**Hand-over after the visit: transformer for fenced plant bays**

The customer builds packaged supplies for factories and wants one **dry, cast resin, three-phase distribution transformer** for all its bays. Liquid-filled units are barred from these buildings. Volume is 300 a year.

**Duty**
- 1000 kVA, 10 kV to 400 V, 50 Hz, Dyn11, insulation class F, to IEC 60076-11
- 1100 kVA for a few hours on hot afternoons
- Ratio adjustable by ±5% in 2.5% steps, with the unit dead
- Impedance 6%, with the usual tenth either way; a terminal short circuit must be survived for 2 s
- HV tests: 35 kV and 75 kV impulse; LV test: 3 kV
- At most 11 kW of heat into the room at 1000 kVA

**Place**
- Indoors, dusty, −25 to 40 °C, behind a locked fence interlocked with the HV switch
- Within 1550 long, 1050 deep and 1700 high (mm), cables included
- At most 3200 kg
- Placed by crane; any two lifting points must hold the whole unit

**What it meets**
- Floor: M16 anchors on 820 × 820. Wheel brackets may be added later: track 660, two M12 screws 36 apart per wheel, their midpoints 820 apart front to back.
- HV, at the front: three cables with M10 lugs, each hanging with 250 N. Bare live parts need 120 mm of air to earthed metal.
- LV, at the rear from above: three phases and neutral, each a bar end 100 to DIN 43673 (four holes 13.5, 50 across, 20 and 60 from the end).
- Earth: an M12 lug at either end.
- Auxiliary supply: 230 V from an overhead socket for a flat three-pin 10 A plug (GB 1002).

The customer's control room wants winding temperature watched, with alarm and trip contacts. Dust is blown out once a year.

**Design reasoning**

## What the ratings ask of copper, steel and frame

- HV line current: 1000 / (√3 × 10) = 57.7 A, so 33.3 A in each delta coil. LV current: 1443 A.
- A short circuit at 6% gives 1443 / 0.06 = 24 kA on the LV side.
- With 17 LV turns, each turn carries 231 / 17 = 13.6 V. The HV coil needs 736 turns: 736 / 17 = 43.3.
- If two lifting points hold 2850 kg, each takes 2850 × 9.81 / 2 = 14 kN.

## Fitting three coils into 1550 mm

Length is the tight dimension, so the main choices are sized against it.

| Choice | Taken | Alternative | Why it loses |
|---|---|---|---|
| Core and coil plan | Oblong; core 180 × 260 | Round | Seven steps fill about 0.93 of a circle, so 408 cm² needs diameter 236. Three coils each 56 wider take the unit from about 1407 to 1575 |
| HV winding | Four sections in series | One full-height section | 772 turns in nine layers is 86 a layer: 2 × 86 × 13.6 = 2.3 kV between layers, against 0.6 kV |
| LV winding | Full-height foil | Helix of 17 turns | A helix loses about 765 / 18 = 43 mm of height to its slope, so its ends no longer face the HV winding evenly |
| Yoke clamping | End rods plus two bolts through the yoke | End rods only | They pull 25 kN at each end, 81 mm beyond the outer tie plates' edges. That bows the middle out by 25,000 × 81 × 960² / (8 × 210,000 × 938,000) = 1.2 mm, so it goes slack |
| 1100 kVA | Fans | More copper | Load loss rises to 1.1² = 1.21 times; a fifth more copper would be carried all year for a few hours |

The coils stand 450 apart. Each casting is 426 wide, which leaves 24 between neighbours.

## Core flux and the squeeze on the yokes

The seven steps add up to 408 cm². With a stacking factor of 0.96, flux density is 13.6 / (4.44 × 50 × 0.0408 × 0.96) = 1.56 T. The corners are mitred, and the joint steps through 0, +5 and −5 mm from book to book.

Each yoke lies between two tubes 110 × 60 × 5. Solid glass-epoxy boards lie between tube and yoke at the two windows. Four M16 rods squeeze the ends; two insulated M12 bolts squeeze the windows. Welded bosses and spacers carry the bolt forces, so no clamping nut bears on an unsupported tube wall.

Six steel tie plates join the upper and lower beams. Twelve jacks at 4 kN and the lifted weight give (48 + 28) / 6 = 12.7 kN a plate, if shared evenly.

## Windings that can be cast, tapped and cooled

**HV.** The strip is 7.1 × 3, so it carries 33.3 / 21.3 = 1.6 A/mm². Each half has 196 + 190 turns. The last two layers of the inner sections hold 18 turns each, and leads from the ends of layers 9, 8 and 7 reach the front panel. One link then gives 772, 754, 736, 718 or 700 turns, in steps of 18 / 736 = 2.45%.

**LV.** The foil is 765 × 1.1: 1443 / 842 = 1.7 A/mm². It runs uncut through packs of 5, 6 and 6 turns, with two 8 mm air ducts between them.

**Between them.** There is 29 mm from casting to LV coil, with a 3 mm barrier inside it. This gap largely sets the impedance, estimated at about 6%.

**Supports.** Each phase's coils stand between eight resin blocks. Silicone pads 8 thick are squeezed to 6, so they follow the coils as these grow and shrink with heat. M12 jack studs under the upper beams set the force.

## Getting current in and out

HV straps stand on ribbed posts 130 long. Three sleeved rods close the delta; the long one is bowed out by 60, which leaves about 40 between sleeves where it crosses the others.

LV bars are 100 × 8 (1.8 A/mm²). They leave the coil under the rear beam and rise behind it, the outer ones to the site's bar ends and the inner ones to a neutral bar with a bar end of its own. Slots at the posts take up 3 mm either way. In a fault, a coil's two bars push apart with an estimated 2.7 kN, so a resin post ties them together.

## Materials and processes at 300 a year

| Pieces | Material | Process and what it asks |
|---|---|---|
| Limbs, yokes | Grain-oriented steel | Cut to length, stacked; straight cuts, and two round holes in each yoke |
| Beams, fan rails | S235 | Sawn stock, drilled |
| Feet, stools, bracket | S235 | Laser, folded; one inside radius per part |
| Lifting lugs, post tabs, yoke bosses | S235 | Laser-cut plate |
| HV winding; LV foil | Copper | Wound; HV leads brazed clear of the turns |
| HV casting | Epoxy | Vacuum cast; tapered bosses all face the front |
| Blocks, posts | Epoxy | Pressure-gelled; 7200 blocks a year justify moulds |
| LV bars, straps, links | Tinned copper | Cut; straps and the coils' own bars also bent |
| Inserts | Brass | Turned, knurled |
| Barrier, liners, meshes | Glass insulation | Wound |
| Coil pads | Silicone | Die-cut from 8 mm sheet |

Bought parts include six cross-flow fans, the temperature controller, three Pt100 probes, heat-shrink sleeves, cable duct and fasteners. The controller starts the fans at 100 °C, warns at 130 °C and trips at 150 °C.

## Building from the floor up

1. Weld feet and beams; grind, tap and paint them.
2. Stack the lower yoke and limbs, fit tie plates and lower beams, and bolt the stools to the feet.
3. Set lower blocks and pads; lower the HV coils, barriers and LV coils; drive the wedges.
4. Fit upper pads and blocks, lay the upper yoke with its earth strip, and fit the upper beams.
5. Tighten tie bolts, rods, yoke bolts, then jacks.
6. Add posts, the neutral bar, links, delta rods and straps; then fans, probes and wiring.

## Check against the hand-over

| Target | Verdict |
|---|---|
| 1000 kVA, class F, IEC 60076-11, −25 to 40 °C | To be tested: temperature rise, and thermal shock to class C2 for −25 °C |
| 1100 kVA for some hours | To be tested, with fans |
| Dyn11, 10 / 0.4 kV | Met: delta HV, star LV, turns ratio 43.3; coil A spans lines A and B, so LV leads by 30° |
| ±5% in 2.5% steps | Met within rounding: ±4.9% in 2.45% steps |
| Impedance 6% ± a tenth | To be tested; estimate about 6% |
| Short circuit, 2 s | Forces to be tested. At 5.4%, 26,700 / 842 = 32 A/mm² warms the hot foil by about 15 K; copper may reach 350 °C |
| 35, 75 and 3 kV tests | To be tested |
| Heat up to 11 kW | To be tested; estimate 9.9 kW |
| 1550 × 1050 × 1700 | Met: about 1407 over the cables, 920, 1515 |
| 3200 kg | Met: about 2850 kg |
| Any two lifting points | To be tested. Beside a lug's eye, 14,000 / (50 × 12) = 23 MPa; a two-point lift loads the tie plates unevenly, so the worst plate and the 5 mm tube wall under a lug must be worked out first |
| Anchors and wheel brackets | Met: holes 18 on 820 × 820; tapped M12 pairs on track 660 |
| HV cables: 250 N, 120 of air | Met: 250 × 115 / 4290 mm³ = 7 MPa at a post's lowest groove, doubled by the notch, where filled epoxy breaks near 100; 121 of air behind the cable lug's bolt head. A spring washer there would leave 119, so it must go under the nut; posts may be 1 mm short at most |
| LV bar ends, earth lugs | Met: four bar ends, two M12 bosses |
| 230 V plug, alarm and trip | Alarm and trip met: contacts in the controller. Open: the plug lies at the beam's end, short of an overhead socket. The customer must agree to lower the socket, or the cord must be longer |
| Yearly cleaning | Met: ducts 8 wide are open at both ends, 40 from the yokes |
| 300 a year | Not costed |

**Weak spots still open**
- The fan conduits pass coil A's resin at 40 and 29 mm. They are PVC, but the cables inside are near earth potential, so the impulse test must be made with them fitted; if it flashes over, they must move outward.
- The resin surface is live to the touch. The fence is the only guard (IP00), so its interlock must be proved before power-on.
- The LV start bar passes its tie plate at 9 mm. It is at star-point potential, but dust there matters: the yearly cleaning must reach it.
- The taut foil narrows the LV ducts between sticks by an estimated 2.3 mm at most. If the coil runs too hot, it needs more sticks.
- The feet are closed at their ends, so the towing holes take a hook and not a shackle.

design.py (build123d, millimetres) builds the pieces and their assembly, and ends with product, the parts list, where each made piece names the folder of its shop programs. Its other words: bodies: what moves as one, the first standing still; joins: how the copies of a body hold; joints: a tree, each at 0 in the pose drawn; loose: taken away before the rest moves; order: each copy with the way it comes from, and how far; show: about six seconds of the product at work; yearly: how many are made in a year; spec: the ratings, loads, sizes and flows of such a product; drives: what moves each axis; tools: tool points with their payload; harnesses: wires and cables with their ends, holds and runs, cut to length. Part 1 of 4:

FILE: design.py
import math
from collections import defaultdict
from itertools import cycle

from build123d import *


# Three-phase cast resin transformer, 10 / 0.4 kV, Dyn11. Phase A stands at -x, the HV side is -y.
PITCH = 450
PHASES = {"A": -PITCH, "B": 0, "C": PITCH}
KVA, HV_VOLTS, LV_VOLTS, HZ, HIGHEST_KV = 1000, 10000, 400, 50, 12

# Feet
GAUGE = 660
FOOT_W, FOOT_TOP = 120, 70
FOOT_L = 920  # over the soles
FOOT_T, FOOT_BEND = 10, 12  # each foot bridges its soles under 1.4 t; inside bend radius
PLATE_T, PLATE_BEND = 6, 8  # stools and towing plates
FOOT_HOLES_Y = (392, 428)  # tapped, for a wheel bracket or the site's cabinet
FOOT_SIDE_HOLE, FOOT_SIDE_Y, FOOT_SIDE_Z = 11, 435, 35
SOLE_W, SOLE_L, SOLE_T = 200, 100, 10
PLATE_CORNER, SHEET_CORNER = 5, 2
SOLE_LAND = 6  # room for the bead before the towing plate
ANCHOR_SPAN, ANCHOR_D = 820, 18  # anchor bolts M16 on 820 x 820
TOW_D = 28
EARTH_BOSS_D, EARTH_BOSS_L, EARTH_Y, EARTH_Z = 25, 25, 345, 30
EARTH_BOSS_CHAMFER, EARTH_THREAD = 0.5, 12
BOND_RING = (5.3, 10, 0.8)  # DIN 46234 5-2.5
BOND_BARREL_D, BOND_BARREL_BORE, BOND_BARREL_L, BOND_LUG_L = 4.5, 2.3, 5, 14
STOOL_W, STOOL_BOLTS = 100, 44

# Core: (sheet width, stack over all) of each step
CORE_STEPS = ((180, 128), (170, 160), (160, 180), (140, 210), (120, 230), (100, 244), (70, 260))
CORE_W, CORE_Y = CORE_STEPS[0][0], CORE_STEPS[-1][1] / 2
BOOK_T, STEP_LAP = 8, (0, 5, -5)
SHEET_T = 0.3
WINDOW_H = 915
TIP_CUT = 15  # the sheets' points are cropped at the core's four corners
YOKE_PAD_W, YOKE_PAD_L, YOKE_PAD_T = 70, 150, 5
LOW_YOKE_Z = FOOT_TOP + YOKE_PAD_T + CORE_W / 2
LIMB_L = WINDOW_H + CORE_W  # between the yokes' centre lines
TOP_YOKE_Z = LOW_YOKE_Z + LIMB_L
BAND_W, BAND_T = 25, 1
LIMB_BANDS, LIMB_BAND_PITCH, YOKE_BAND_X = 4, 240, 280
EARTH_STRIP_W, EARTH_STRIP_T, EARTH_STRIP_IN, EARTH_STRIP_X = 20, 1, 35, -170  # the core's only earth
EARTH_STRIP_BEND, EARTH_STRIP_END = 2, 14
EARTH_PAD_W, EARTH_PAD_T = 30, 10  # the strip's bare seat on the beam

# Clamp frame
BEAM_L, BEAM_H, BEAM_W, BEAM_R = 1350, 110, 60, 8
BEAM_T = 5
END_HOLE, END_HOLES_X, END_HOLES_PITCH = 9, 660, 60  # in the upper rear beam, at phase C
LOW_BEAM_Z, TOP_BEAM_Z = 195, 1260  # centre lines
TIE_W, TIE_T, TIE_END = 60, 8, 45
TIE_STRIP_W, TIE_STRIP_T = 90, 2
PIN_HOLE, PIN_D, PIN_CHAMFER, PIN_PROUD = 25, 24.4, 0.5, 5.5  # it lets the LV coil pass
LOW_PIN_Z, TOP_PIN_Z = 175, TOP_BEAM_Z
TIE_BOLT_M, TIE_BOLT_L = 10, 65  # at 35 N m; it clamps a beam to its tie plate and bonds the two
PIN_SEAT_D, PIN_LEAD_IN = 25.04, 0.5  # 25 H7/s6 in the tie plate
PIN_COLLAR_D, PIN_COLLAR_T = 30, 2  # pressed in from the plate's back, where the limb shuts its collar in
PIN_COUNTERBORE_D, PIN_COUNTERBORE_H = 31, 2.2
BEAM_IN = CORE_Y + TIE_STRIP_T + TIE_T
BEAM_Y, BEAM_OUT = BEAM_IN + BEAM_W / 2, BEAM_IN + BEAM_W
LOW_BEAM_TOP, TOP_BEAM_TOP, TOP_BEAM_UNDER = LOW_BEAM_Z + BEAM_H / 2, TOP_BEAM_Z + BEAM_H / 2, TOP_BEAM_Z - BEAM_H / 2
STOOL_H = LOW_BEAM_Z - BEAM_H / 2 - FOOT_TOP
CLAMP_RODS = [(side * x, z) for side in (-1, 1) for x, z in ((551, 27), (571, -27))]
CLAMP_ROD_M, CLAMP_ROD_L = 16, 455  # at 40 N m, before the yoke bolts
CLAMP_SLEEVE_L, CLAMP_SLEEVE_T = 274, 1.5  # its wall as shrunk
ROOT_GAP, WELD_BEVEL = 0.5, 3  # round what is let into a beam's inner wall; the seam fills the bevel and is ground flush
SPACER_D, SPACER_WALL, SPACER_HOLE = 25, 3.5, 25.25  # precision tube
TIE_SPACER_D, TIE_SPACER_L, PIN_SOCKET_H = 35, BEAM_W - BEAM_T, 7
WINDOWS_X = (-PITCH / 2, PITCH / 2)
YOKE_BOLT_M, YOKE_BOLT_OUT = 12, 23  # through the yoke at each window; tightened last, at 45 N m, it pulls with 19 kN
YOKE_BOLT_OFF = 10  # from the beam's centre line, away from the coils
LOW_BOLT_Z, TOP_BOLT_Z = LOW_BEAM_Z - YOKE_BOLT_OFF, TOP_BEAM_Z + YOKE_BOLT_OFF
YOKE_BOLT_L, YOKE_BOLT_HOLE, YOKE_TUBE_D, YOKE_TUBE_T, YOKE_TUBE_L = 380, 18, 15.9, 1.5, 340
YOKE_TUBE_PLAY = 3  # before the boss, so that the nut can be retightened
YOKE_WASHER, LARGE_WASHER = (16, 40, 4), (13, 37, 3)  # glass epoxy, so that the bolt closes no turn round the yoke; ISO 7093 M12
YOKE_BOSS_HOLE, YOKE_BOSS_T = 80, 15  # the bolt's boss spans a front beam's inner wall nearly from corner to corner
YOKE_SPACER_D = 50  # under its nut, through both walls of a rear beam
BOARD_L, BOARD_H = 356, 110
BOARD_T, BOARD_DROP = TIE_STRIP_T + TIE_T, 5  # its middle lies so far under the beam's
BOARD_GROOVE_W, BOARD_GROOVE_H, BOARD_GROOVE_X = 30, 1.5, YOKE_BAND_X - PITCH / 2  # over the yoke's band
LUG_W, LUG_T, LUG_HOLE, LUG_EYE_H, LUG_X, LUG_Y = 80, 12, 30, 57, 280, 162
LUG_NEWTONS = 14000  # any two lugs carry the whole unit
TAB_W, TAB_H, TAB_HOLES = 50, 133, 30
TAB_T = 10  # a short circuit twists it through its post
CARRIER_L, CARRIER_H, CARRIER_X = 190, 90, 650
CARRIER_T = 5
RATING_L, RATING_H, RATING_T, RATING_RIVETS = 160, 76, 1, (146, 62)
LABEL_L, LABEL_H, LABEL_T, LABEL_X, LABEL_Z = 58, 35, 0.2, 638, 1285
NOTICE_L, NOTICE_H, NOTICE_X, NOTICE_Z = 160, 45, 335, 1270  # on the rear beam, between phases B and C

# Coils: oblong, round about two centres; the rear one stands further out, to make room for the LV bars
FRONT_C = -45
REAR_C = 70
COIL_Z, COIL_H = 295, 835
COIL_MID, COIL_TOP = COIL_Z + COIL_H / 2, COIL_Z + COIL_H
LV_R, LV_FLAT, LV_CORNER = 105, 157, 10  # inside the foil, with a flat for the bars; the gap to the HV winding sets about 6% impedance
LV_PACKS = {"Inner": (0, 7), "Middle": (15, 23), "Outer": (31, 39)}  # built out from the former
LV_TURNS = {"Inner": 5, "Middle": 6, "Outer": 6}  # 17 turns of 13.6 V, for 1.56 T in the limb
LV_BUILD = LV_PACKS["Outer"][1]
DUCT_BUILDS = LV_PACKS["Inner"][1], LV_PACKS["Middle"][1]  # where the two ducts begin
LV_DUCT = LV_PACKS["Middle"][0] - DUCT_BUILDS[0]
FOIL_H = 765
FOIL_T, FOIL_STEP_L, FOIL_BEND = 1.1, 60, 2  # the foil crosses each duct on a slant
FOIL_MARGIN = (COIL_H - FOIL_H) / 2
SEAL_H = 10  # resin over the edge strips
EDGE_H = FOIL_MARGIN - SEAL_H
LINER_T, BINDING_T = 2, 1  # glass cloth inside and round the LV coil
LV_BORE_R, LV_OUT_R = LV_R - LINER_T, LV_R + LV_BUILD + BINDING_T
STICK_W, BAR_STICKS_X = 6, 45
FRONT_STICKS_A, REAR_STICK_A = (12, 30, 69), 16  # between those on the blocks' lines: at most 21 degrees apart, so the taut foil leaves the duct open
WEDGE_W = 20  # beside the limb
BRACES_Y = (FRONT_C + WEDGE_W / 2, REAR_C - WEDGE_W / 2)  # here wedge, sticks and radial pad stand in one line from limb to HV coil
REAR_WEDGE_W, REAR_WEDGE_X, WEDGE_ROD_D = 12, 22, 8  # behind and before it, clear of the tie pins
BARRIER_R, BARRIER_T = 158, 3
BARRIER_OVER = 8
BARRIER_END_PLAY = 2  # under the upper blocks, so that these bear on their pads alone
RADIAL_PAD_H, RADIAL_PAD_WALL, RADIAL_PAD_LEAD_IN = 42, 4, 3  # it ends above the windings
RADIAL_PAD_SQUEEZE, RADIAL_PAD_SLOT = 1, 2.4  # against each coil; on the barrier
HV_R = 213
HV_BORE_R, RESIN_T = 174, 4
OUTER_MESH_T, MESH_H, MESH_WINDOW = 2, 760, (100, 26)  # glass mesh in both walls; the outer one is slit where the taps come out
HV_EDGE_R = 3
SIGN_W, SIGN_H, SIGN_Z = 110, 140, 740
PANEL_W, PANEL_Y, PANEL_R = 110, -293, 6
SECTION_H, SECTION_GAP, TAP_GAP = 170, 20, 30  # four sections in series
SECTION_IN, SECTION_OUT = HV_BORE_R + RESIN_T, HV_R - RESIN_T
STRIP_W, STRIP_T = 7.1, 3  # enamelled, with glass cloth between its layers
END_LAYERS = (22, 22, 22, 22, 22, 22, 22, 21, 21)  # turns in each layer of a terminal's section, from the bore outward
TAPPED_LAYERS = (22, 22, 22, 22, 22, 22, 22, 18, 18)  # and of a middle one, whose last two layers are a tap step each
LAYERS = len(END_LAYERS)
TAPPED_Z = TAP_GAP / 2 + SECTION_H / 2  # the sections' middles
END_SECTION_Z = TAPPED_Z + SECTION_H + SECTION_GAP
CROSSOVER_Z = (TAPPED_Z + END_SECTION_Z) / 2
WINDING_SPACER_L, WINDING_SPACER_W = 25, 30  # on the blocks' lines
END_WALL = (COIL_H - SECTION_H) / 2 - END_SECTION_Z
WINDING_SPACERS = {"End spacer": (END_WALL, ((END_WALL - COIL_H) / 2, (COIL_H - END_WALL) / 2)),  # height, and the middles of its copies
                   "Section spacer": (SECTION_GAP, (-CROSSOVER_Z, CROSSOVER_Z)), "Middle spacer": (TAP_GAP, (0,))}
BOSS_ROOT_D, BOSS_D, BOSS_BLEND_R, BOSS_RIM_R = 32, 26, 3, 2
TERMINAL_BOSS_H, TERMINAL_Z = 23, 346
TAP_BOSS_H, TAP_X, TAP_PITCH = 18, 25, 52
TERMINAL_Y, TAP_Y = PANEL_Y - TERMINAL_BOSS_H, PANEL_Y - TAP_BOSS_H
TAPS = [(side * TAP_X, (row - side / 4) * TAP_PITCH) for side in (-1, 1) for row in (1, 0, -1)]  # left: upper half; right: lower half
# Down the panel, both columns lead to the ends of layers 9, 8 and 7, so the link's five places give 772, 754, 736, 718 and 700 turns
TAP_LAYERS = (9, 8, 7)
LINKED_TAPS = (1, 4)  # the rated tap
UPPER_LANES, LOWER_LANES = (-5, 5, 5), (-5, -5, 5)  # each tap's lead runs so far beside its column, to pass the others
LEAD_RISE, LEAD_Y, LEAD_LAP = 8, -266, 20  # clear of a section's end; clear of its face; along an insert's back
INSERT_D, INSERT_L, INSERT_BACK_R, INSERT_MOUTH = 18, 32, 2, 0.5  # knurled, its buried edge rounded
INSERT = (INSERT_L, INSERT_BACK_R)
INSERT_M, INSERT_THREAD, INSERT_DRILL, INSERT_CORE = 10, 21, 26, 8.5  # ISO M10
DRILL_POINT = 0.5 / math.tan(math.radians(59))  # its length, in diameters
INSERT_POINT = DRILL_POINT * INSERT_CORE
INSERT_GROOVE_D, INSERT_GROOVE_W, INSERT_GROOVE_AT = 15, 4, 16

# Coil supports
BLOCK_W, BLOCK_IN, BLOCK_OUT, BLOCK_EDGE_R = 45, 100, 212, 2
BLOCK_SEAT_R = 168  # peg or jack stud, on the beam's centre line
COIL_PAD_T = 8  # silicone of 50 Shore A; it takes up the coils' growth with heat
COIL_PAD_L, COIL_PAD_W, COIL_PAD_R = 24, 32, 192  # on the HV casting
LV_PAD_L, LV_PAD_W, LV_PAD_R = 34, 24, 123  # across all three packs of the LV coil
COIL_PAD_SUNK, BLOCK_GAP = 4, 2  # in its recess; between block and coil, so a pad is squeezed by a quarter
COIL_PAD_ROOM, COIL_PAD_SEAT = 4, 1  # all round, for its bulge; the depth of the seat that locates it
LOW_BLOCK_H, TOP_BLOCK_H = COIL_Z - BLOCK_GAP - LOW_BEAM_TOP, 48
BLOCK_TAB_H, BLOCK_LEAD_IN, BLOCK_PLAY = 13, 2, 0.5
PEG_HOLE, PEG_D, PEG_H, PEG_CHAMFER = 16, 15.5, 8, 1
DISC_D, DISC_T, DISC_POCKET = 30, 5, 30.5
JACK_M, JACK_L = 12, 38  # ISO M12
JACK_THREAD, JACK_CHAMFER, JACK_AF, JACK_FLAT_H = 29, 1.2, 10, 8  # a spanner turns the stud by its flats
JACK_NEWTONS = 4000  # on each block
BUSH_FLANGE_D, BUSH_FLANGE_T, LOCK_NUT_H = 24, 3, 6
BUSH_HOLE, BUSH_D, BUSH_L, BUSH_LEAD_IN = 18, 18.1, 10, 1  # knurled, and pressed into the beam
FRONT_BLOCK_A = math.degrees(math.asin((BEAM_Y + FRONT_C) / BLOCK_SEAT_R))
REAR_BLOCK_A = math.degrees(math.asin((BEAM_Y - REAR_C) / BLOCK_SEAT_R))
BLOCK_RAYS = ((FRONT_C, -FRONT_BLOCK_A), (FRONT_C, 180 + FRONT_BLOCK_A), (REAR_C, REAR_BLOCK_A), (REAR_C, 180 - REAR_BLOCK_A))

# HV connections
HV_POST_D, HV_POST_L = 52, 130  # a cable lug's bolt head behind the strap stays 120 from the beam
POST_GROOVES, POST_RIB_PITCH, POST_GROOVE_W, POST_GROOVE_DEPTH, POST_RIB_DRAFT, POST_RIB_R = 8, 12, 8, 8, 14, 1.5  # 235 of creepage
POST_EDGE_R, INSERT_PROUD = 5, 1
POST_RECESS_D, POST_RECESS_H = 22, 10  # in an HV post's foot, over the nut of its stud
STUD_L, STUD_OUT = 90, 25  # from the tie pin through the beam into the post
ELECTRODE = (50, 6)  # length and nose radius of an HV post's live insert, which draws the field in from the surface
ROD_D, ROD_WALL, ROD_FLAT_L, ROD_END = 14, 2, 35, 12  # each end is a palm, as on a cable lug to DIN 46235
ROD_HOLE = 13  # on M10: the two holes take up 3 either way between the coils
ROD_FLAT_T, ROD_FLAT_W, ROD_FLARE = 2 * ROD_WALL, math.pi * (ROD_D - ROD_WALL) / 2 + ROD_WALL, 1.2 * ROD_D
SHORT_ROD_SPAN, LONG_ROD_SPAN = math.hypot(PITCH, 2 * TERMINAL_Z), math.hypot(2 * PITCH, 2 * TERMINAL_Z)
ROD_EDGE_R, ROD_RUN_OUT = 0.2, 0.1  # the corners of a pressed end; the width to which its flats run out
ROD_VENT_D, ROD_VENTS = 3, 680  # the tin bath drains here, under the sleeve
ROD_END_R = 11.5  # no corner stands out from under the cap, where it would start corona
ROD_BOW, ROD_BOW_AT, ROD_BOW_A, ROD_BEND = 60, 64, 40, 55  # the long rod stands off the two that it crosses
ROD_SKEW = 4  # degrees by which its two cranks run steeper than the line between its holes
STRAP_W, STRAP_T, STRAP_END, STRAP_TOP = 30, 4, 15, 1330
STRAP_Z = COIL_MID + TERMINAL_Z
STRAP_KNEE_Z, STRAP_SLOPE, STRAP_BEND = 1140, 15, 6  # it is cranked out to its post
STRAP_SLOT = 6  # between the centres of its slot at the post, for the coil's height on its pads
STRAP_SLEEVE_Z = (1076, 1299)
STRAP_NEWTONS = 250  # the weight of the supply cable
SLEEVE_T, ROD_SLEEVE_T, STRAP_SLEEVE_T = 0.5, 1.5, 1  # walls as shrunk: the 1 kV grade, and the 10 kV grade on rods and straps
SLEEVE_WINDOW = 22
SLEEVE_GLUE = 0.1  # a sleeve's hot-melt lining; on flat bars it counts in the wall
LUG_M10 = 10.5  # hole of a cable lug for an M10 stud
LINK_W, LINK_T = 22, 4
LINK_SPAN = math.hypot(2 * TAP_X, TAP_PITCH / 2)
TAG_D, TAG_NECK, TAG_DROP, TAG_T = 30, 12, 30, 1.5
CAP_AF, CAP_H, CAP_CORNER_R, CAP_EDGE_R = 23, 13, 4, 2
CAP_GRIP, CAP_PLAY = 0.8, 0.2  # on the head, round the washers
PLUG_D, PLUG_H, PLUG_DOME_R = 20, 16, 9
PLUG_STEM_L, PLUG_LEAD_IN, PLUG_CORE_D, PLUG_ROOF = 10, 1, 4, 5

# LV connections
BAR_W, BAR_T, BAR_BEND, BAR_SLOPE = 100, 8, 10, 20
PAD_HOLE, PAD_ACROSS, PAD_ROWS = 13.5, 50, (20, 60)  # bar end 100, DIN 43673
PAD_TOP = 1515
PAD_NEWTONS = 600  # between neighbouring bars in a fault of 24 kA
LV_POST_D, LV_POST_L, LV_POST_Z = 45, 160, 1386
BAR_SLOT = STRAP_SLOT  # each joint has an upright and a level slot, which take up 3 either way
BRACE_POST_Z = 1255  # between a coil's two bars, which push apart with 2.7 kN in a fault of 24 kA
SHORT_INSERT = (27, INSERT_BACK_R, 5)  # for that post: length, back radius, and by how much thread and groove lie shallower
NEUTRAL_POST_L, NEUTRAL_POST_Z = 80, 1335
NEUTRAL_POSTS_X = [PHASES[phase] + 65 for phase in "AB"]  # on both sides of the neutral pad
NEUTRAL_H, NEUTRAL_TOP = 80, 1353
NEUTRAL_PAD_X, NEUTRAL_PAD_TOP = -210, 1433
TAB_OUT = BEAM_OUT + TAB_T
PHASE_BAR_Y, NEUTRAL_Y = TAB_OUT + LV_POST_L, TAB_OUT + NEUTRAL_POST_L  # faces toward the core
BRACE_POST_Y = NEUTRAL_Y + 2 * BAR_T
BRACE_POST_L = PHASE_BAR_Y - BRACE_POST_Y
START_KNEE_Z, PHASE_KNEE_Z = 1163, 1150
BAR_SLEEVE_Z, BAR_SLEEVE_TOP, START_SLEEVE_TOP = 1134, 1358, 1235
SHORT_SLEEVE_L, SHORT_SLEEVES_X, LONG_SLEEVE_L, LONG_SLEEVE_X = 100, (-315, -105), 310, 240

# Fans
FAN_L, FAN_D, FAN_H, FAN_PITCH = 358, 110, 120, 440
FAN_END_W, FAN_SHEET = 17, 1.5
FAN_HOLES = (342, 84)
FAN_AXIS_H, IMPELLER_D, IMPELLER_BLADES, FAN_SHAFT_D = 58, 80, 20, 8
BLADE_W, BLADE_T, BLADE_A, BLADE_R = 11, 0.8, 35, 34
IMPELLER_L, IMPELLER_DISC_T, IMPELLER_BAYS = 314, 2, 3
FAN_SHAFT_HOLE, FAN_SHAFT_PLAY, FAN_END_PLAY = 12, 0.1, 0.2
FAN_MOTOR_D, FAN_MOTOR_L, FAN_MOTOR_R = 78, 38, 4
MOTOR_HUB_D, MOTOR_HUB_H, MOTOR_BORE_L = 28, 2, 32
FAN_BEARING_D, FAN_BEARING_L, FAN_FLANGE_D, FAN_FLANGE_T, FAN_BEARING_BORE_L = 32, 12, 48, 2, 10
CAPACITOR, CAPACITOR_IN, CAPACITOR_R = (17, 30, 20), 4, 2
FAN_LEAD_D, FAN_LEAD_BEND, FAN_LEAD_AT, FAN_LEAD_OUT = 6, 7, 30, 11  # where it leaves the motor, and how far straight
FAN_GUIDE_AT, FAN_GUIDE_A, FAN_GUIDE_W = (42, 101), 45, 32
FAN_LIP_AT, FAN_LIP = (-46.5, 43), (6, 3)
FAN_OUTLET_W, FAN_INLET_H, FAN_INLET_Z = 70, 66, 68
FAN_SCROLL = ((54, 120), (-34, 120), (-53, 72), (-44, 42), (-20, 11), (20, 11), (54, 30))  # (y, z) round the housing
FAN_SLOT_W, FAN_SLOT_PITCH, FAN_SLOTS = 8, 12, 25
FAN_BLOCK = (15, 14, 24)  # terminal block
FAN_BLOCK_Z = 44
POLE_SCREW_D, POLE_SCREWS, POLE_MOUTH_D, POLE_MOUTHS, POLE_SUNK = 4, 7, 3.5, 6, 3  # two clamps a pole, each for one wire
FAN_WAY_D, FAN_WAY_Y, FAN_WAY_Z = 10, 34, 10  # the cable's way through the end plates, clear of the key on the fan's screws
GROMMET_D, GROMMET_LIP = 14, 2
FAN_INSIDE = FAN_L - 2 * FAN_END_W
CARD_L, CARD_W, CARD_T, CARD_Y = 316, 86, 2, 10
RAIL_L, RAIL_W, RAIL_T, RAIL_OUT, RAIL_PLAY = 1260, 30, 5, 347, 1
RAIL_PAD_W, RAIL_PAD_L, RAIL_PAD_T = 140, 106, 8
FAN_Y, FAN_Z = RAIL_OUT - RAIL_T - RAIL_PLAY - FAN_D / 2, FOOT_TOP + RAIL_PAD_T + RAIL_T
RAIL_HALF = RAIL_OUT - FAN_Y  # from the fans' middle to a rail's heel
FANS_X = (-FAN_PITCH, 0, FAN_PITCH)

# Temperature control
CONTROLLER_W, CONTROLLER_H, CONTROLLER_D, CONTROLLER_X, CONTROLLER_Z = 150, 100, 60, -600, 1298
CONTROLLER_HOLES, CONTROLLER_HOLES_Z = (60, 30), 1276
CONTROLLER_THREAD_L, CONTROLLER_R = 10, 3
BEZEL_W, BEZEL_H, BEZEL_T, BEZEL_Z = 134, 68, 4, 8
DISPLAY_W, DISPLAY_H, DISPLAY_T, DISPLAY_SUNK, DISPLAY_Z = 124, 30, 1, 2, 22
KEY_W, KEY_H, KEY_T, KEY_PITCH, KEYS, KEY_Z = 16, 9, 1, 26, 4, -12
SOCKET_D, SOCKET_H, GLANDS_Z = 14, 8, (-5, 25)  # glands on the case's end: front fans, rear fans
SUPPLY_GLAND_AT = (62, 0, 32)  # on its back
SOCKETS_X = {"alarm": -30, "A": 55, "B": 30, "C": 5}  # under the case
BRACKET_W, BRACKET_T, BRACKET_BEND, BRACKET_Y, BRACKET_DROP = 90, 5, 5, 242, 70
BRACKET_BOLTS, BRACKET_END = 50, 15
BRACKET_EARTH_AT = (-30, 48, BRACKET_T)  # the screw for the controller's earth lead
EARTH_LEAD_AT, EARTH_LEAD_L = (40, 0, 32), 75  # on the controller's back
CONDUIT_D, CONDUIT_T, CONDUIT_X = 16, 1.2, -670
RISER_Z, CROSS_CONDUIT_Y = (212, 1240), (-266, 166)
COUPLER_L, COUPLER_T, COUPLER_GLUE = 60, 1.5, 0.1  # on the cross conduit's free end
RISER_CLIP_IN, CROSS_CLIP_Y = 35, 158  # from the beams' centre lines toward the coils; from the core's
CLIP_W, CLIP_T, CLIP_SCREW, CLIP_HOLE = 12, 1.5, 17, 5.3
CLIP_H = CONDUIT_D / 2 + CLIP_T
DUCT_L, DUCT_W, DUCT_T, DUCT_Z = 1000, 25, 1.2, 1228
DUCT_SCREWS_X = (-330, 120, 250)
DUCT_SLOT_L, DUCT_SLOT_Y, DUCT_SLOT_ASIDE = 50, 7.5, 45
PROBE_TUBE_L, PROBE_TUBE_T, PROBE_A = 180, 1, 127  # a blind well, wound in tight between the outer packs of each LV coil
PROBE_D, PROBE_L, PROBE_TIP_R = 5.5, 40, 2  # it is drawn out by its lead, under the beam
PROBE_Z = COIL_TOP - PROBE_TUBE_L  # at the well's foot it lies in the hot spot, 105 to 145 down the foil
PROBE_R = LV_R + LV_PACKS["Middle"][1] + LV_DUCT / 2
PROBE_LEAD_D, PROBE_LEAD_L = 3, {"A": 150, "B": 582, "C": 1057}  # free lengths from the well's mouth
FAN_CABLE_D, FRONT_FEED_L, REAR_FEED_L = 5.7, (1180, 652, 232), 1392  # free lengths from hold to hold
FAN_DROP_L, FROM_FEED_L, PAST_MOTOR_L, PAST_BEARING_L, FAN_LINK_L = 136, 263, 252, 224, 114
CORD_Y, CORD_CLIPS_X, CORD_CLIP_SCREW = 190, (-490, -225, 150, 530), 12  # the supply cord lies on the upper rear beam
CORD_ENDS_L, CORD_SLACK = (78, 82), 1  # free lengths at gland and plug; between two clips
MAINS_PLUG_FLAT, MAINS_PLUG_R, MAINS_PLUG_H, MAINS_PLUG_EDGE_R = 16, 12, 24, 8
MAINS_PLUG_AT = (608, 175, TOP_BEAM_TOP + MAINS_PLUG_FLAT)  # it lies on the beam's end
CORD_GUARD_D, CORD_GUARD_L = (13, 9), 22
MAINS_PIN = (6.4, 1.5)
MAINS_PINS = ((90, 10.3, 0, 21), (210, 7.9, 90, 18), (330, 7.9, 90, 18))  # earth, neutral, live: bearing, radius, turn, length

# ISO fasteners by thread: across flats, head, nut, washer (bore, outside, thick), DIN 127 washer, clearance hole
AF = {5: 8, 6: 10, 8: 13, 10: 16, 12: 18, 16: 24}
HEAD_H = {5: 3.5, 6: 4, 8: 5.3, 10: 6.4, 12: 7.5}
NUT_H = {10: 8.4, 12: 10.8, 16: 14.8}
WASHER = {6: (6.4, 12, 1.6), 8: (8.4, 16, 1.6), 10: (10.5, 20, 2), 12: (13, 24, 2.5), 16: (17, 30, 3)}
SPRING_WASHER = {5: (5.1, 9.2, 1.2), 6: (6.1, 11.8, 1.6), 8: (8.1, 14.8, 2), 10: (10.2, 18.1, 2.2), 12: (12.2, 21.1, 2.5), 16: (16.2, 27.4, 3.5)}
SERRATED_WASHER = {5: (5.3, 10, 0.6), 10: (10.5, 18, 0.9), 12: (13, 20.5, 1)}  # DIN 6798 A, pressed flat
THREAD_CHAMFER, SPLIT_W, SPLIT_A = 0.6, 0.5, 30
PAN_D, PAN_H, PAN_R, PAN_CROSS = 9.5, 3.7, 2, (4.6, 1, 2)  # ISO 7045 M5
CAP_SCREW_D, CAP_SCREW_H, CAP_SCREW_L, HEX_KEY, HEX_KEY_DEPTH = 8.5, 5, 8, 4, 2.5  # ISO 4762 M5
RIVET_D, RIVET_HEAD_D, RIVET_CROWN_D, RIVET_HEAD_H = 3, 5.2, 2.4, 1.8
CLEAR = {3: 3.1, 5: 5.5, 6: 6.6, 8: 9, 10: 11, 12: 13.5, 16: 17.5}

ON = (Align.CENTER, Align.CENTER, Align.MIN)
UNDER = (Align.CENTER, Align.CENTER, Align.MAX)
RISING = (Align.CENTER, Align.MIN)
UP, DOWN, FRONT, REAR, LEFT, RIGHT = (0, 0, 1), (0, 0, -1), (0, -1, 0), (0, 1, 0), (-1, 0, 0), (1, 0, 0)


def facing(point, way, x_dir=None):
    """A place whose z points along way."""
    return Plane(origin=point, z_dir=way, x_dir=x_dir or (REAR if way[0] else RIGHT)).location


def drill(points, way, d, depth):
    """Holes into a face that looks along way."""
    with Locations(*[facing(p, way) for p in points]):
        Cylinder(d / 2, depth, align=UNDER, mode=Mode.SUBTRACT)


def slots(points, way, along, width):
    """The outlines of a bar joint's slots, on a face that looks along way."""
    with BuildSketch(*[Plane(origin=p, z_dir=way, x_dir=along) for p in points]) as outlines:
        SlotCenterToCenter(BAR_SLOT, width)
    return outlines.sketch


def seats_x(angle):
    """Where the six blocks of one side meet their beam."""
    return [x + side * BLOCK_SEAT_R * math.cos(math.radians(angle)) for x in PHASES.values() for side in (-1, 1)]


def bent_strip(points, width, thick, bend, skin=0):
    """Flat stock along (y, z) points of its middle plane; with skin, the sleeve round it."""
    with BuildPart() as strip:
        with BuildLine(Plane.YZ) as path:
            FilletPolyline(*points, radius=bend + thick / 2)
        (y0, z0), (y1, z1) = points[:2]
        with BuildSketch(Plane(origin=(0, y0, z0), x_dir=RIGHT, z_dir=(0, y1 - y0, z1 - z0))):
            Rectangle(width + 2 * skin, thick + 2 * skin)
            if skin:
                Rectangle(width, thick, mode=Mode.SUBTRACT)
        sweep(path=path.line)
    return strip.part


# ---------------------------------------------------------------- feet

FOOT_END = FOOT_L / 2 - SOLE_LAND - PLATE_T


def channel(width, height, thick, bend):
    """A folded U, its back on y = 0 and its legs toward +y."""
    with BuildSketch() as section:
        Rectangle(width, height, align=RISING)
        fillet(section.vertices().group_by(Axis.Y)[0], bend + thick)
        with Locations((0, thick)):
            RectangleRounded(width - 2 * thick, 2 * height, bend, align=RISING, mode=Mode.SUBTRACT)
    return section.sketch


def make_foot():
    """No spanner gets under it, so all the holes in its top are tapped."""
    with BuildPart() as foot:
        extrude(Plane(origin=(0, 0, 0), x_dir=RIGHT, z_dir=REAR) * channel(FOOT_W, FOOT_TOP - SOLE_T, FOOT_T, FOOT_BEND), amount=FOOT_END, both=True)
        with BuildSketch():
            with GridLocations(STOOL_BOLTS, 2 * BEAM_Y, 2, 2):
                Circle(12 / 2)  # M12, stools
            with Locations(*[(0, side * y) for side in (-1, 1) for y in FOOT_HOLES_Y]):
                Circle(12 / 2)  # ISO M12
            with Locations((0, -FAN_Y), (0, FAN_Y)), GridLocations(0, FAN_HOLES[1], 1, 2):
                Circle(6 / 2)  # M6, fan rails
        extrude(amount=-FOOT_T, mode=Mode.SUBTRACT)
        drill([(FOOT_W / 2, side * FOOT_SIDE_Y, FOOT_SIDE_Z - FOOT_TOP) for side in (-1, 1)], RIGHT, FOOT_SIDE_HOLE, FOOT_W)
    return foot.part


def make_sole_plate():
    with BuildPart() as sole:
        with BuildSketch():
            RectangleRounded(SOLE_W, SOLE_L, PLATE_CORNER)
            with GridLocations(ANCHOR_SPAN - GAUGE, 0, 2, 1):
                Circle(ANCHOR_D / 2, mode=Mode.SUBTRACT)
        extrude(amount=SOLE_T)
    return sole.part


def make_towing_plate():
    with BuildPart() as plate:
        with BuildSketch() as outline:
            Rectangle(FOOT_W, FOOT_TOP - SOLE_T)
            fillet(outline.vertices().group_by(Axis.Y)[-1], FOOT_BEND + FOOT_T)
            Circle(TOW_D / 2, mode=Mode.SUBTRACT)
        extrude(amount=PLATE_T)
    return plate.part


def make_earth_boss():
    with BuildPart() as boss:
        Cylinder(EARTH_BOSS_D / 2, EARTH_BOSS_L, align=ON)
        chamfer(boss.edges().sort_by(Axis.Z)[-1], EARTH_BOSS_CHAMFER)
        Hole(EARTH_THREAD / 2)  # ISO M12, for the site's earth lug
    return boss.part


def make_stool():
    with BuildPart() as stool:
        extrude(Plane.XZ * channel(STOOL_W, STOOL_H, PLATE_T, PLATE_BEND), amount=BEAM_W / 2, both=True)
        with GridLocations(STOOL_BOLTS, 0, 2, 1):
            Hole(CLEAR[12] / 2)
    return stool.part


def flat(length, width, thick):
    with BuildPart() as sheet:
        with BuildSketch():
            Rectangle(length, width)
        extrude(amount=thick)
    return sheet.part


def pipe(d, wall, length):
    with BuildPart() as tube:
        with BuildSketch():
            Circle(d / 2)
            Circle(d / 2 - wall, mode=Mode.SUBTRACT)
        extrude(amount=length)
    return tube.part


def make_yoke_pad():
    return flat(YOKE_PAD_W, YOKE_PAD_L, YOKE_PAD_T)


# ---------------------------------------------------------------- core

# (half width, inner face, thickness) of each book of sheets, from the middle outward
BOOKS = [*[(CORE_W / 2, y, BOOK_T) for y in range(0, CORE_STEPS[0][1] // 2, BOOK_T)],
         *[(width / 2, inner / 2, (outer - inner) / 2) for (_, inner), (width, outer) in zip(CORE_STEPS, CORE_STEPS[1:])]]


def stack(sheet):
    """Books of sheets, square to y; sheet(h, lap) is the outline of one that is 2 h wide, where the limbs' sheets are raised by lap."""
    with BuildPart() as core:
        for (half, face, thick), lap in zip(BOOKS, cycle(STEP_LAP)):
            with BuildSketch(Plane.XZ.offset(face)):
                Polygon(*sheet(half, lap), align=None)
            extrude(amount=thick)
        mirror(about=Plane.XZ)
    return core.part


def mitre(h, lap):
    """The joint in a corner of the core, from the window to the cropped point; (x, z) from where the centre lines cross."""
    return (-h, h + lap), (h - (TIP_CUT - lap) / 2, (TIP_CUT + lap) / 2 - h)


def outer_limb_sheet(h, lap):
    foot, head = [[*mitre(h, shift), (h, TIP_CUT - h)] for shift in (lap, -lap)]
    return *foot, *[(x, LIMB_L - z) for x, z in head[::-1]]


def make_outer_limb():
    return stack(outer_limb_sheet)


def make_middle_limb():
    return stack(lambda h, lap: [(x, z + lap) for x, z in ((0, 0), (h, h), (h, LIMB_L - h), (0, LIMB_L), (-h, LIMB_L - h), (-h, h))])


def yoke_sheet(h, lap):
    """Mitred at both ends, and notched for the middle limb."""
    end = [(PITCH + x, z) for x, z in ((h - TIP_CUT, -h), mitre(h, lap)[1], (lap - h, h))]
    half = [*end, (h - lap, h)]
    return *half, (0, lap), *[(-x, z) for x, z in half[::-1]]


def yoke_holes(z):
    """Punched on the cut-to-length line."""
    return [(x, CORE_Y, z) for x in WINDOWS_X]


def make_lower_yoke():
    with BuildPart() as yoke:
        add(stack(yoke_sheet))
        drill(yoke_holes(LOW_BOLT_Z - LOW_YOKE_Z), REAR, YOKE_BOLT_HOLE, 2 * CORE_Y)
    return yoke.part


EARTH_STRIP_Y = CORE_STEPS[-2][1] / 2 + EARTH_STRIP_T / 2
EARTH_STRIP_Z = CORE_STEPS[-1][0] / 2 - EARTH_STRIP_IN  # its end, from the yoke's centre line


def make_upper_yoke():
    with BuildPart() as yoke:
        add(stack(lambda h, lap: yoke_sheet(h, -lap)), rotation=(180, 0, 0))
        drill(yoke_holes(TOP_BOLT_Z - TOP_YOKE_Z), REAR, YOKE_BOLT_HOLE, 2 * CORE_Y)
        with Locations((EARTH_STRIP_X, EARTH_STRIP_Y, EARTH_STRIP_Z)):
            Box(EARTH_STRIP_W, EARTH_STRIP_T, CORE_W, align=ON, mode=Mode.SUBTRACT)  # the sheets part for the earth strip
    return yoke.part


def band(corners):
    """Glass tape drawn tight over the corners of one quarter, and their mirror images."""
    half = [*corners, *[(-x, y) for x, y in corners[::-1]]]
    points = [*half, *[(-x, -y) for x, y in half]]
    with BuildPart() as tape:
        with BuildSketch():
            Polygon(*points, align=None)
            offset(amount=BAND_T)
            Polygon(*points, align=None, mode=Mode.SUBTRACT)
        extrude(amount=BAND_W / 2, both=True)
    return tape.part


LIMB_CORNERS = [*[(w / 2, d / 2) for w, d in CORE_STEPS[:4]], (TIE_STRIP_W / 2, CORE_Y + TIE_STRIP_T), (TIE_W / 2, BEAM_IN)]


def make_limb_band():
    return band(LIMB_CORNERS)


def make_yoke_band():
    return band([(w / 2, d / 2) for w, d in CORE_STEPS])


def make_earth_pad():
    with BuildPart() as pad:
        with BuildSketch():
            RectangleRounded(EARTH_PAD_W, EARTH_PAD_W, PLATE_CORNER)
        extrude(amount=EARTH_PAD_T)
        Hole(8 / 2)  # ISO M8
    return pad.part


EARTH_PAD_TOP = TOP_BEAM_TOP + EARTH_PAD_T


def make_earth_strip():
    top = EARTH_PAD_TOP - TOP_YOKE_Z + EARTH_STRIP_T / 2
    with BuildPart() as strip:
        add(bent_strip(((EARTH_STRIP_Y, EARTH_STRIP_Z), (EARTH_STRIP_Y, top), (BEAM_Y + EARTH_STRIP_END, top)), EARTH_STRIP_W, EARTH_STRIP_T, EARTH_STRIP_BEND))
        with Locations((0, BEAM_Y, top)):
            Hole(CLEAR[8] / 2)
    return strip.part


# ---------------------------------------------------------------- clamp frame

TIE_SPAN = TOP_PIN_Z - LOW_PIN_Z


def make_tie_plate():
    with BuildPart() as plate:
        with BuildSketch():
            RectangleRounded(TIE_W, TIE_SPAN + 2 * TIE_END, PLATE_CORNER)
        extrude(amount=TIE_T)
        with Locations(facing((0, 0, 0), DOWN)), GridLocations(0, TIE_SPAN, 1, 2):
            CounterBoreHole(PIN_HOLE / 2, PIN_COUNTERBORE_D / 2, PIN_COUNTERBORE_H)
    return plate.part


def make_tie_pin():
    """The tie plate's back is z = 0; the nose stands in the beam's inner wall."""
    back, shoulder, nose = PIN_COUNTERBORE_H - PIN_COLLAR_T, PIN_COUNTERBORE_H, TIE_T + PIN_PROUD
    with BuildPart() as pin:
        with BuildSketch(Plane.XZ):
            Polygon((0, back), (PIN_COLLAR_D / 2, back), (PIN_COLLAR_D / 2, shoulder), (PIN_SEAT_D / 2, shoulder),
                    (PIN_SEAT_D / 2, TIE_T - PIN_LEAD_IN), (PIN_D / 2, TIE_T), (PIN_D / 2, nose), (0, nose), align=None)
        revolve(axis=Axis.Z)
        chamfer(pin.edges().sort_by(Axis.Z)[-1], PIN_CHAMFER)
        Hole(TIE_BOLT_M / 2)  # ISO M10
    return pin.part


def make_tie_strip():
    return flat(TIE_STRIP_W, TIE_SPAN + 2 * TIE_END, TIE_STRIP_T)


def make_clamp_board():
    """Solid between beam and yoke, its groove toward the yoke. It is as thick as a tie plate with its strip, or up to 0.1 less, so the beam presses both."""
    with BuildPart() as board:
        with BuildSketch():
            Rectangle(BOARD_L, BOARD_H)
            SlotCenterToCenter(2 * (YOKE_BOLT_OFF + BOARD_DROP), YOKE_BOLT_HOLE, rotation=90, mode=Mode.SUBTRACT)  # it fits either way up
        extrude(amount=BOARD_T)
        with Locations((BOARD_GROOVE_X, 0, BOARD_T)):
            Box(BOARD_GROOVE_W, BOARD_H, BOARD_GROOVE_H, align=UNDER, mode=Mode.SUBTRACT)
    return board.part


def make_yoke_boss():
    """Its face, z = 0, lies flush in the beam's inner wall and bears on the clamp board."""
    with BuildPart() as boss:
        Cylinder((YOKE_BOSS_HOLE - ROOT_GAP) / 2, YOKE_BOSS_T, align=ON)
        with Locations((YOKE_BOLT_OFF, 0)):
            Hole(YOKE_BOLT_M / 2)  # ISO M12
    return boss.part


def make_yoke_spacer():
    """Welded into both walls; it carries the nut's thrust straight on to the clamp board."""
    return make_washer(YOKE_BOLT_HOLE, YOKE_SPACER_D, BEAM_W)


def make_yoke_bolt_tube():
    return pipe(YOKE_TUBE_D, YOKE_TUBE_T, YOKE_TUBE_L)


def make_yoke_bolt_washer():
    return make_washer(*YOKE_WASHER)


def make_clamp_rod_sleeve():
    """On the rods that pass close to the core, so that they can't bridge its sheets or earth it a second time."""
    return pipe(CLAMP_ROD_M + 2 * (SLEEVE_GLUE + CLAMP_SLEEVE_T), CLAMP_SLEEVE_T, CLAMP_SLEEVE_L)


def make_rod_spacer():
    """Welded into both walls of a beam, so that a clamp rod's nut can't crush the tube."""
    return pipe(SPACER_D, SPACER_WALL, BEAM_W)


def make_tie_spacer():
    """Pushed through a beam's inner wall against the outer one, welded, and ground flush at z = 0. It takes the tie pin and the bolt's pull."""
    with BuildPart() as spacer:
        Cylinder(TIE_SPACER_D / 2, TIE_SPACER_L, align=ON)
        with BuildSketch(Plane.XZ):
            Polygon((0, 0), (PIN_HOLE / 2, 0), (PIN_HOLE / 2, PIN_SOCKET_H), (0, PIN_SOCKET_H + DRILL_POINT * PIN_HOLE), align=None)
        revolve(axis=Axis.Z, mode=Mode.SUBTRACT)
        Hole(CLEAR[TIE_BOLT_M] / 2)
    return spacer.part


LOWER_CLAMP, UPPER_CLAMP = (LOW_BEAM_Z, LOW_PIN_Z, LOW_BOLT_Z), (TOP_BEAM_Z, TOP_PIN_Z, TOP_BOLT_Z)


def beam(side, beam_z, pin_z, bolt_z):
    """The tube with its holes for spacers, bosses and tie bolts; side is -1 at the front, 1 at the rear."""
    with BuildPart() as tube:
        with BuildSketch(Plane.YZ):
            RectangleRounded(BEAM_W, BEAM_H, BEAM_R)
            RectangleRounded(BEAM_W - 2 * BEAM_T, BEAM_H - 2 * BEAM_T, BEAM_R - BEAM_T, mode=Mode.SUBTRACT)
        extrude(amount=BEAM_L / 2, both=True)
        drill([(x, BEAM_W / 2, z) for x, z in CLAMP_RODS], REAR, SPACER_HOLE, BEAM_W)
        for wall, d in ((-side, TIE_SPACER_D + ROOT_GAP), (side, CLEAR[TIE_BOLT_M])):  # tie spacers and their bolts
            drill([(x, wall * BEAM_W / 2, pin_z - beam_z) for x in PHASES.values()], (0, wall, 0), d, BEAM_T)
        if side < 0:
            drill([(x, BEAM_W / 2, 0) for x in WINDOWS_X], REAR, YOKE_BOSS_HOLE, BEAM_T)
        else:
            drill([(x, BEAM_W / 2, bolt_z - beam_z) for x in WINDOWS_X], REAR, YOKE_SPACER_D + ROOT_GAP, BEAM_W)
        inner_face = tube.faces().sort_by(Axis((0, 0, 0), (0, side, 0)))[0]
        chamfer(inner_face.edges().filter_by(GeomType.CIRCLE), WELD_BEVEL)
    return tube.part

def make_lower_front_beam():
    with BuildPart() as tube:
        add(beam(-1, *LOWER_CLAMP))
        drill([(x, 0, BEAM_H / 2) for x in seats_x(FRONT_BLOCK_A)], UP, PEG_HOLE, BEAM_T)
        drill([(CONDUIT_X + CLIP_SCREW, BEAM_Y - CROSS_CLIP_Y, BEAM_H / 2)], UP, 5, BEAM_T)  # M5, conduit clip
    return tube.part


def make_lower_rear_beam():
    with BuildPart() as tube:
        add(beam(1, *LOWER_CLAMP))
        drill([(x, 0, BEAM_H / 2) for x in seats_x(REAR_BLOCK_A)], UP, PEG_HOLE, BEAM_T)
        drill([(CONDUIT_X + CLIP_SCREW, CROSS_CLIP_Y - BEAM_Y, BEAM_H / 2)], UP, 5, BEAM_T)  # M5, conduit clips
        drill([(CONDUIT_X + CLIP_SCREW, BEAM_W / 2, RISER_CLIP_IN)], REAR, 5, BEAM_T)
    return tube.part


def make_upper_front_beam():
    with BuildPart() as tube:
        add(beam(-1, *UPPER_CLAMP))
        drill([(x, 0, -BEAM_H / 2) for x in seats_x(FRONT_BLOCK_A)], DOWN, BUSH_HOLE, BEAM_T)  # jack bushes
    return tube.part


def make_upper_rear_beam():
    with BuildPart() as tube:
        add(beam(1, *UPPER_CLAMP))
        drill([(x, 0, -BEAM_H / 2) for x in seats_x(REAR_BLOCK_A)], DOWN, BUSH_HOLE, BEAM_T)  # jack bushes
        drill([(EARTH_STRIP_X, 0, BEAM_H / 2)], UP, CLEAR[8], BEAM_T)  # under the earth pad
        drill([(END_HOLES_X, BEAM_W / 2, side * END_HOLES_PITCH / 2) for side in (-1, 1)], REAR, END_HOLE, BEAM_T)
        drill([(x, CORD_Y - CORD_CLIP_SCREW - BEAM_Y, BEAM_H / 2) for x in CORD_CLIPS_X], UP, 5, BEAM_T)  # M5, cord clips
        drill([(CONTROLLER_X + side * BRACKET_BOLTS / 2, 0, BEAM_H / 2) for side in (-1, 1)], UP, 5, BEAM_T)  # M5, controller bracket
        drill([(x, BEAM_W / 2, DUCT_Z - TOP_BEAM_Z) for x in DUCT_SCREWS_X], REAR, 5, BEAM_T)  # M5, duct
        drill([(CONDUIT_X + CLIP_SCREW, BEAM_W / 2, -RISER_CLIP_IN)], REAR, 5, BEAM_T)  # M5, conduit clip
    return tube.part


def round_topped(width, height):
    """A plate standing on y = 0, its half-round top centred at height."""
    with BuildSketch() as outline:
        Rectangle(width, height, align=RISING)
        with Locations((0, height)):
            Circle(width / 2)
    return outline.sketch


def make_lifting_lug():
    with BuildPart() as lug:
        extrude(round_topped(LUG_W, LUG_EYE_H), amount=LUG_T)
        with Locations((0, LUG_EYE_H)):
            Hole(LUG_HOLE / 2)
    return lug.part


TAB_EYE = TAB_H - TAB_W / 2


def make_post_tab():
    with BuildPart() as tab:
        extrude(round_topped(TAB_W, TAB_EYE), amount=TAB_T)
        with BuildSketch():
            with Locations((0, TAB_EYE)):  # for a phase post
                SlotCenterToCenter(BAR_SLOT, CLEAR[10])
            with Locations((0, TAB_EYE - TAB_HOLES)):  # for a neutral post
                Circle(CLEAR[10] / 2)
        extrude(amount=TAB_T, mode=Mode.SUBTRACT)
    return tab.part


def riveted_plate(length, height, thick):
    with BuildPart() as plate:
        with BuildSketch():
            RectangleRounded(length, height, SHEET_CORNER)
            with GridLocations(*RATING_RIVETS, 2, 2):
                Circle(CLEAR[RIVET_D] / 2, mode=Mode.SUBTRACT)
        extrude(amount=thick)
    return plate.part


def make_plate_carrier():
    return riveted_plate(CARRIER_L, CARRIER_H, CARRIER_T)


def make_rating_plate():
    return riveted_plate(RATING_L, RATING_H, RATING_T)


def make_test_label():
    return flat(LABEL_L, LABEL_H, LABEL_T)


def make_notice_label():
    return flat(NOTICE_L, NOTICE_H, LABEL_T)


# ---------------------------------------------------------------- coil supports

def block(height, way, groove):
    """A block along +x from a coil's centre. Its face toward the coil is z = 0 and looks along way (1 up, -1 down)."""
    with BuildPart() as support:
        with BuildSketch() as outline:
            with Locations(((BLOCK_IN + BLOCK_OUT) / 2, 0)):
                RectangleRounded(BLOCK_OUT - BLOCK_IN, BLOCK_W, BLOCK_EDGE_R)
        extrude(amount=-way * height)
        with BuildSketch():  # the tab that sets the gap between the coils
            Circle(HV_BORE_R - BLOCK_PLAY)
            Circle(LV_OUT_R + BLOCK_PLAY, mode=Mode.SUBTRACT)
            add(outline.sketch, mode=Mode.INTERSECT)
        extrude(amount=way * BLOCK_TAB_H)
        chamfer(support.edges().filter_by(GeomType.CIRCLE).group_by(Axis.Z)[-1 if way > 0 else 0], BLOCK_LEAD_IN)
        with BuildSketch(Plane.XY.offset(-way * groove)):  # the barrier's groove
            Circle(BARRIER_R + BARRIER_T + BLOCK_PLAY)
            Circle(BARRIER_R - BLOCK_PLAY, mode=Mode.SUBTRACT)
        extrude(amount=way * (groove + BLOCK_TAB_H), mode=Mode.SUBTRACT)
        for room, depth in ((COIL_PAD_ROOM, COIL_PAD_SUNK - COIL_PAD_SEAT), (0, COIL_PAD_SUNK)):  # the pads' recesses, then their seats
            with BuildSketch():
                for length, width, r in ((LV_PAD_L, LV_PAD_W, LV_PAD_R), (COIL_PAD_L, COIL_PAD_W, COIL_PAD_R)):
                    with Locations((r, 0)):
                        Rectangle(length + 2 * room, width + 2 * room)
            extrude(amount=-way * depth, mode=Mode.SUBTRACT)
    return support.part


def make_lower_block():
    with BuildPart() as support:
        add(block(LOW_BLOCK_H, 1, BARRIER_OVER - BLOCK_GAP))
        with Locations((BLOCK_SEAT_R, 0, -LOW_BLOCK_H)):
            Cylinder(PEG_D / 2, PEG_H, align=UNDER)
        chamfer(support.edges().sort_by(Axis.Z)[0], PEG_CHAMFER)
    return support.part


def make_upper_block():
    with BuildPart() as support:
        add(block(TOP_BLOCK_H, -1, BARRIER_OVER - BLOCK_GAP + BARRIER_END_PLAY))
        drill([(BLOCK_SEAT_R, 0, TOP_BLOCK_H)], UP, DISC_POCKET, DISC_T)
    return support.part


def make_coil_pad():
    return flat(COIL_PAD_L, COIL_PAD_W, COIL_PAD_T)


def make_lv_coil_pad():
    return flat(LV_PAD_L, LV_PAD_W, COIL_PAD_T)


def make_thrust_disc():
    with BuildPart() as disc:
        Cylinder(DISC_D / 2, DISC_T, align=ON)
    return disc.part


def make_jack_bush():
    """Its flange bears on the beam's underside, z = 0, and takes the stud's thrust."""
    with BuildPart() as bush:
        Cylinder(BUSH_D / 2, BUSH_L, align=ON)
        chamfer(bush.edges().sort_by(Axis.Z)[-1], BUSH_LEAD_IN)
        Cylinder(BUSH_FLANGE_D / 2, BUSH_FLANGE_T, align=UNDER)
        Hole(JACK_M / 2)
    return bush.part


def make_jack_stud():
    with BuildPart() as stud:
        Cylinder(JACK_M / 2, JACK_L, align=ON)
        chamfer(stud.edges().sort_by(Axis.Z)[-1], JACK_CHAMFER)
        with GridLocations(0, JACK_AF + JACK_M, 1, 2):
            Box(JACK_M, JACK_M, JACK_FLAT_H, align=ON, mode=Mode.SUBTRACT)
    return stud.part


# ---------------------------------------------------------------- LV coil

def oblong(r):
    with BuildSketch() as outline:
        with Locations((0, (FRONT_C + REAR_C) / 2)):
            SlotCenterToCenter(REAR_C - FRONT_C, 2 * r, rotation=90)
    return outline.sketch


def flatted(r, back, corner):
    """An oblong with a flat at y = back, where the bars lie."""
    with BuildSketch() as outline:
        add(oblong(r))
        with Locations((0, back)):
            Rectangle(PITCH, PITCH, align=RISING, mode=Mode.SUBTRACT)
        fillet(outline.vertices().group_by(Axis.Y)[-1], corner)
    return outline.sketch


def lv_outline(build):
    """The LV former, grown by the build wound on it."""
    return flatted(LV_R + build, LV_FLAT + build, LV_CORNER + build)


def ring(inside, outside, height):
    with BuildPart() as coil:
        extrude(outside, amount=height / 2, both=True)
        extrude(inside, amount=height / 2, both=True, mode=Mode.SUBTRACT)
    return coil.part


def lv_ring(pack, height):
    return ring(*map(lv_outline, LV_PACKS[pack]), height)


def joggle(length, slant, rise):
    """A path that steps up by rise over its middle."""
    return (-length / 2, -rise / 2), (-slant / 2, -rise / 2), (slant / 2, rise / 2), (length / 2, rise / 2)


def make_foil_winding():
    """One uncut foil in three packs; from the last turn of a pack it slants across the duct into the first turn of the next."""
    packs = [lv_ring(pack, FOIL_H) for pack in LV_PACKS]
    crossing = bent_strip(joggle(FOIL_STEP_L, FOIL_STEP_L / 2, LV_DUCT + FOIL_T), FOIL_H, FOIL_T, FOIL_BEND)
    with BuildPart() as winding:
        add(packs)
        with Locations(*[Location((LV_R + build + LV_DUCT / 2, (FRONT_C + REAR_C) / 2, 0), (0, 90, 0)) for build in DUCT_BUILDS]):
            add(crossing)
    return winding.part


def make_inner_edge_strip():
    """Polyester film and fleece, wound in beside the foil; it carries the blocks' thrust into the turns."""
    return lv_ring("Inner", EDGE_H)


def make_middle_edge_strip():
    return lv_ring("Middle", EDGE_H)


def make_outer_edge_strip():
    return lv_ring("Outer", EDGE_H)


def make_inner_end_seal():
    return lv_ring("Inner", SEAL_H)


def make_middle_end_seal():
    return lv_ring("Middle", SEAL_H)


def make_outer_end_seal():
    return lv_ring("Outer", SEAL_H)


def lv_wrap(r, back, thick):
    return ring(flatted(r, back, LV_CORNER), flatted(r + thick, back + thick, LV_CORNER + thick), COIL_H)


LINER_Y = LV_FLAT - BAR_T - LINER_T


def make_lv_liner():
    """Insulates the first turn and the start bar from the limb, and takes the wedges."""
    return lv_wrap(LV_BORE_R, LINER_Y, LINER_T)


def make_lv_binding():
    """Holds the last turn and the phase bar down."""
    return lv_wrap(LV_R + LV_BUILD, LV_FLAT + LV_BUILD + BAR_T, BINDING_T)
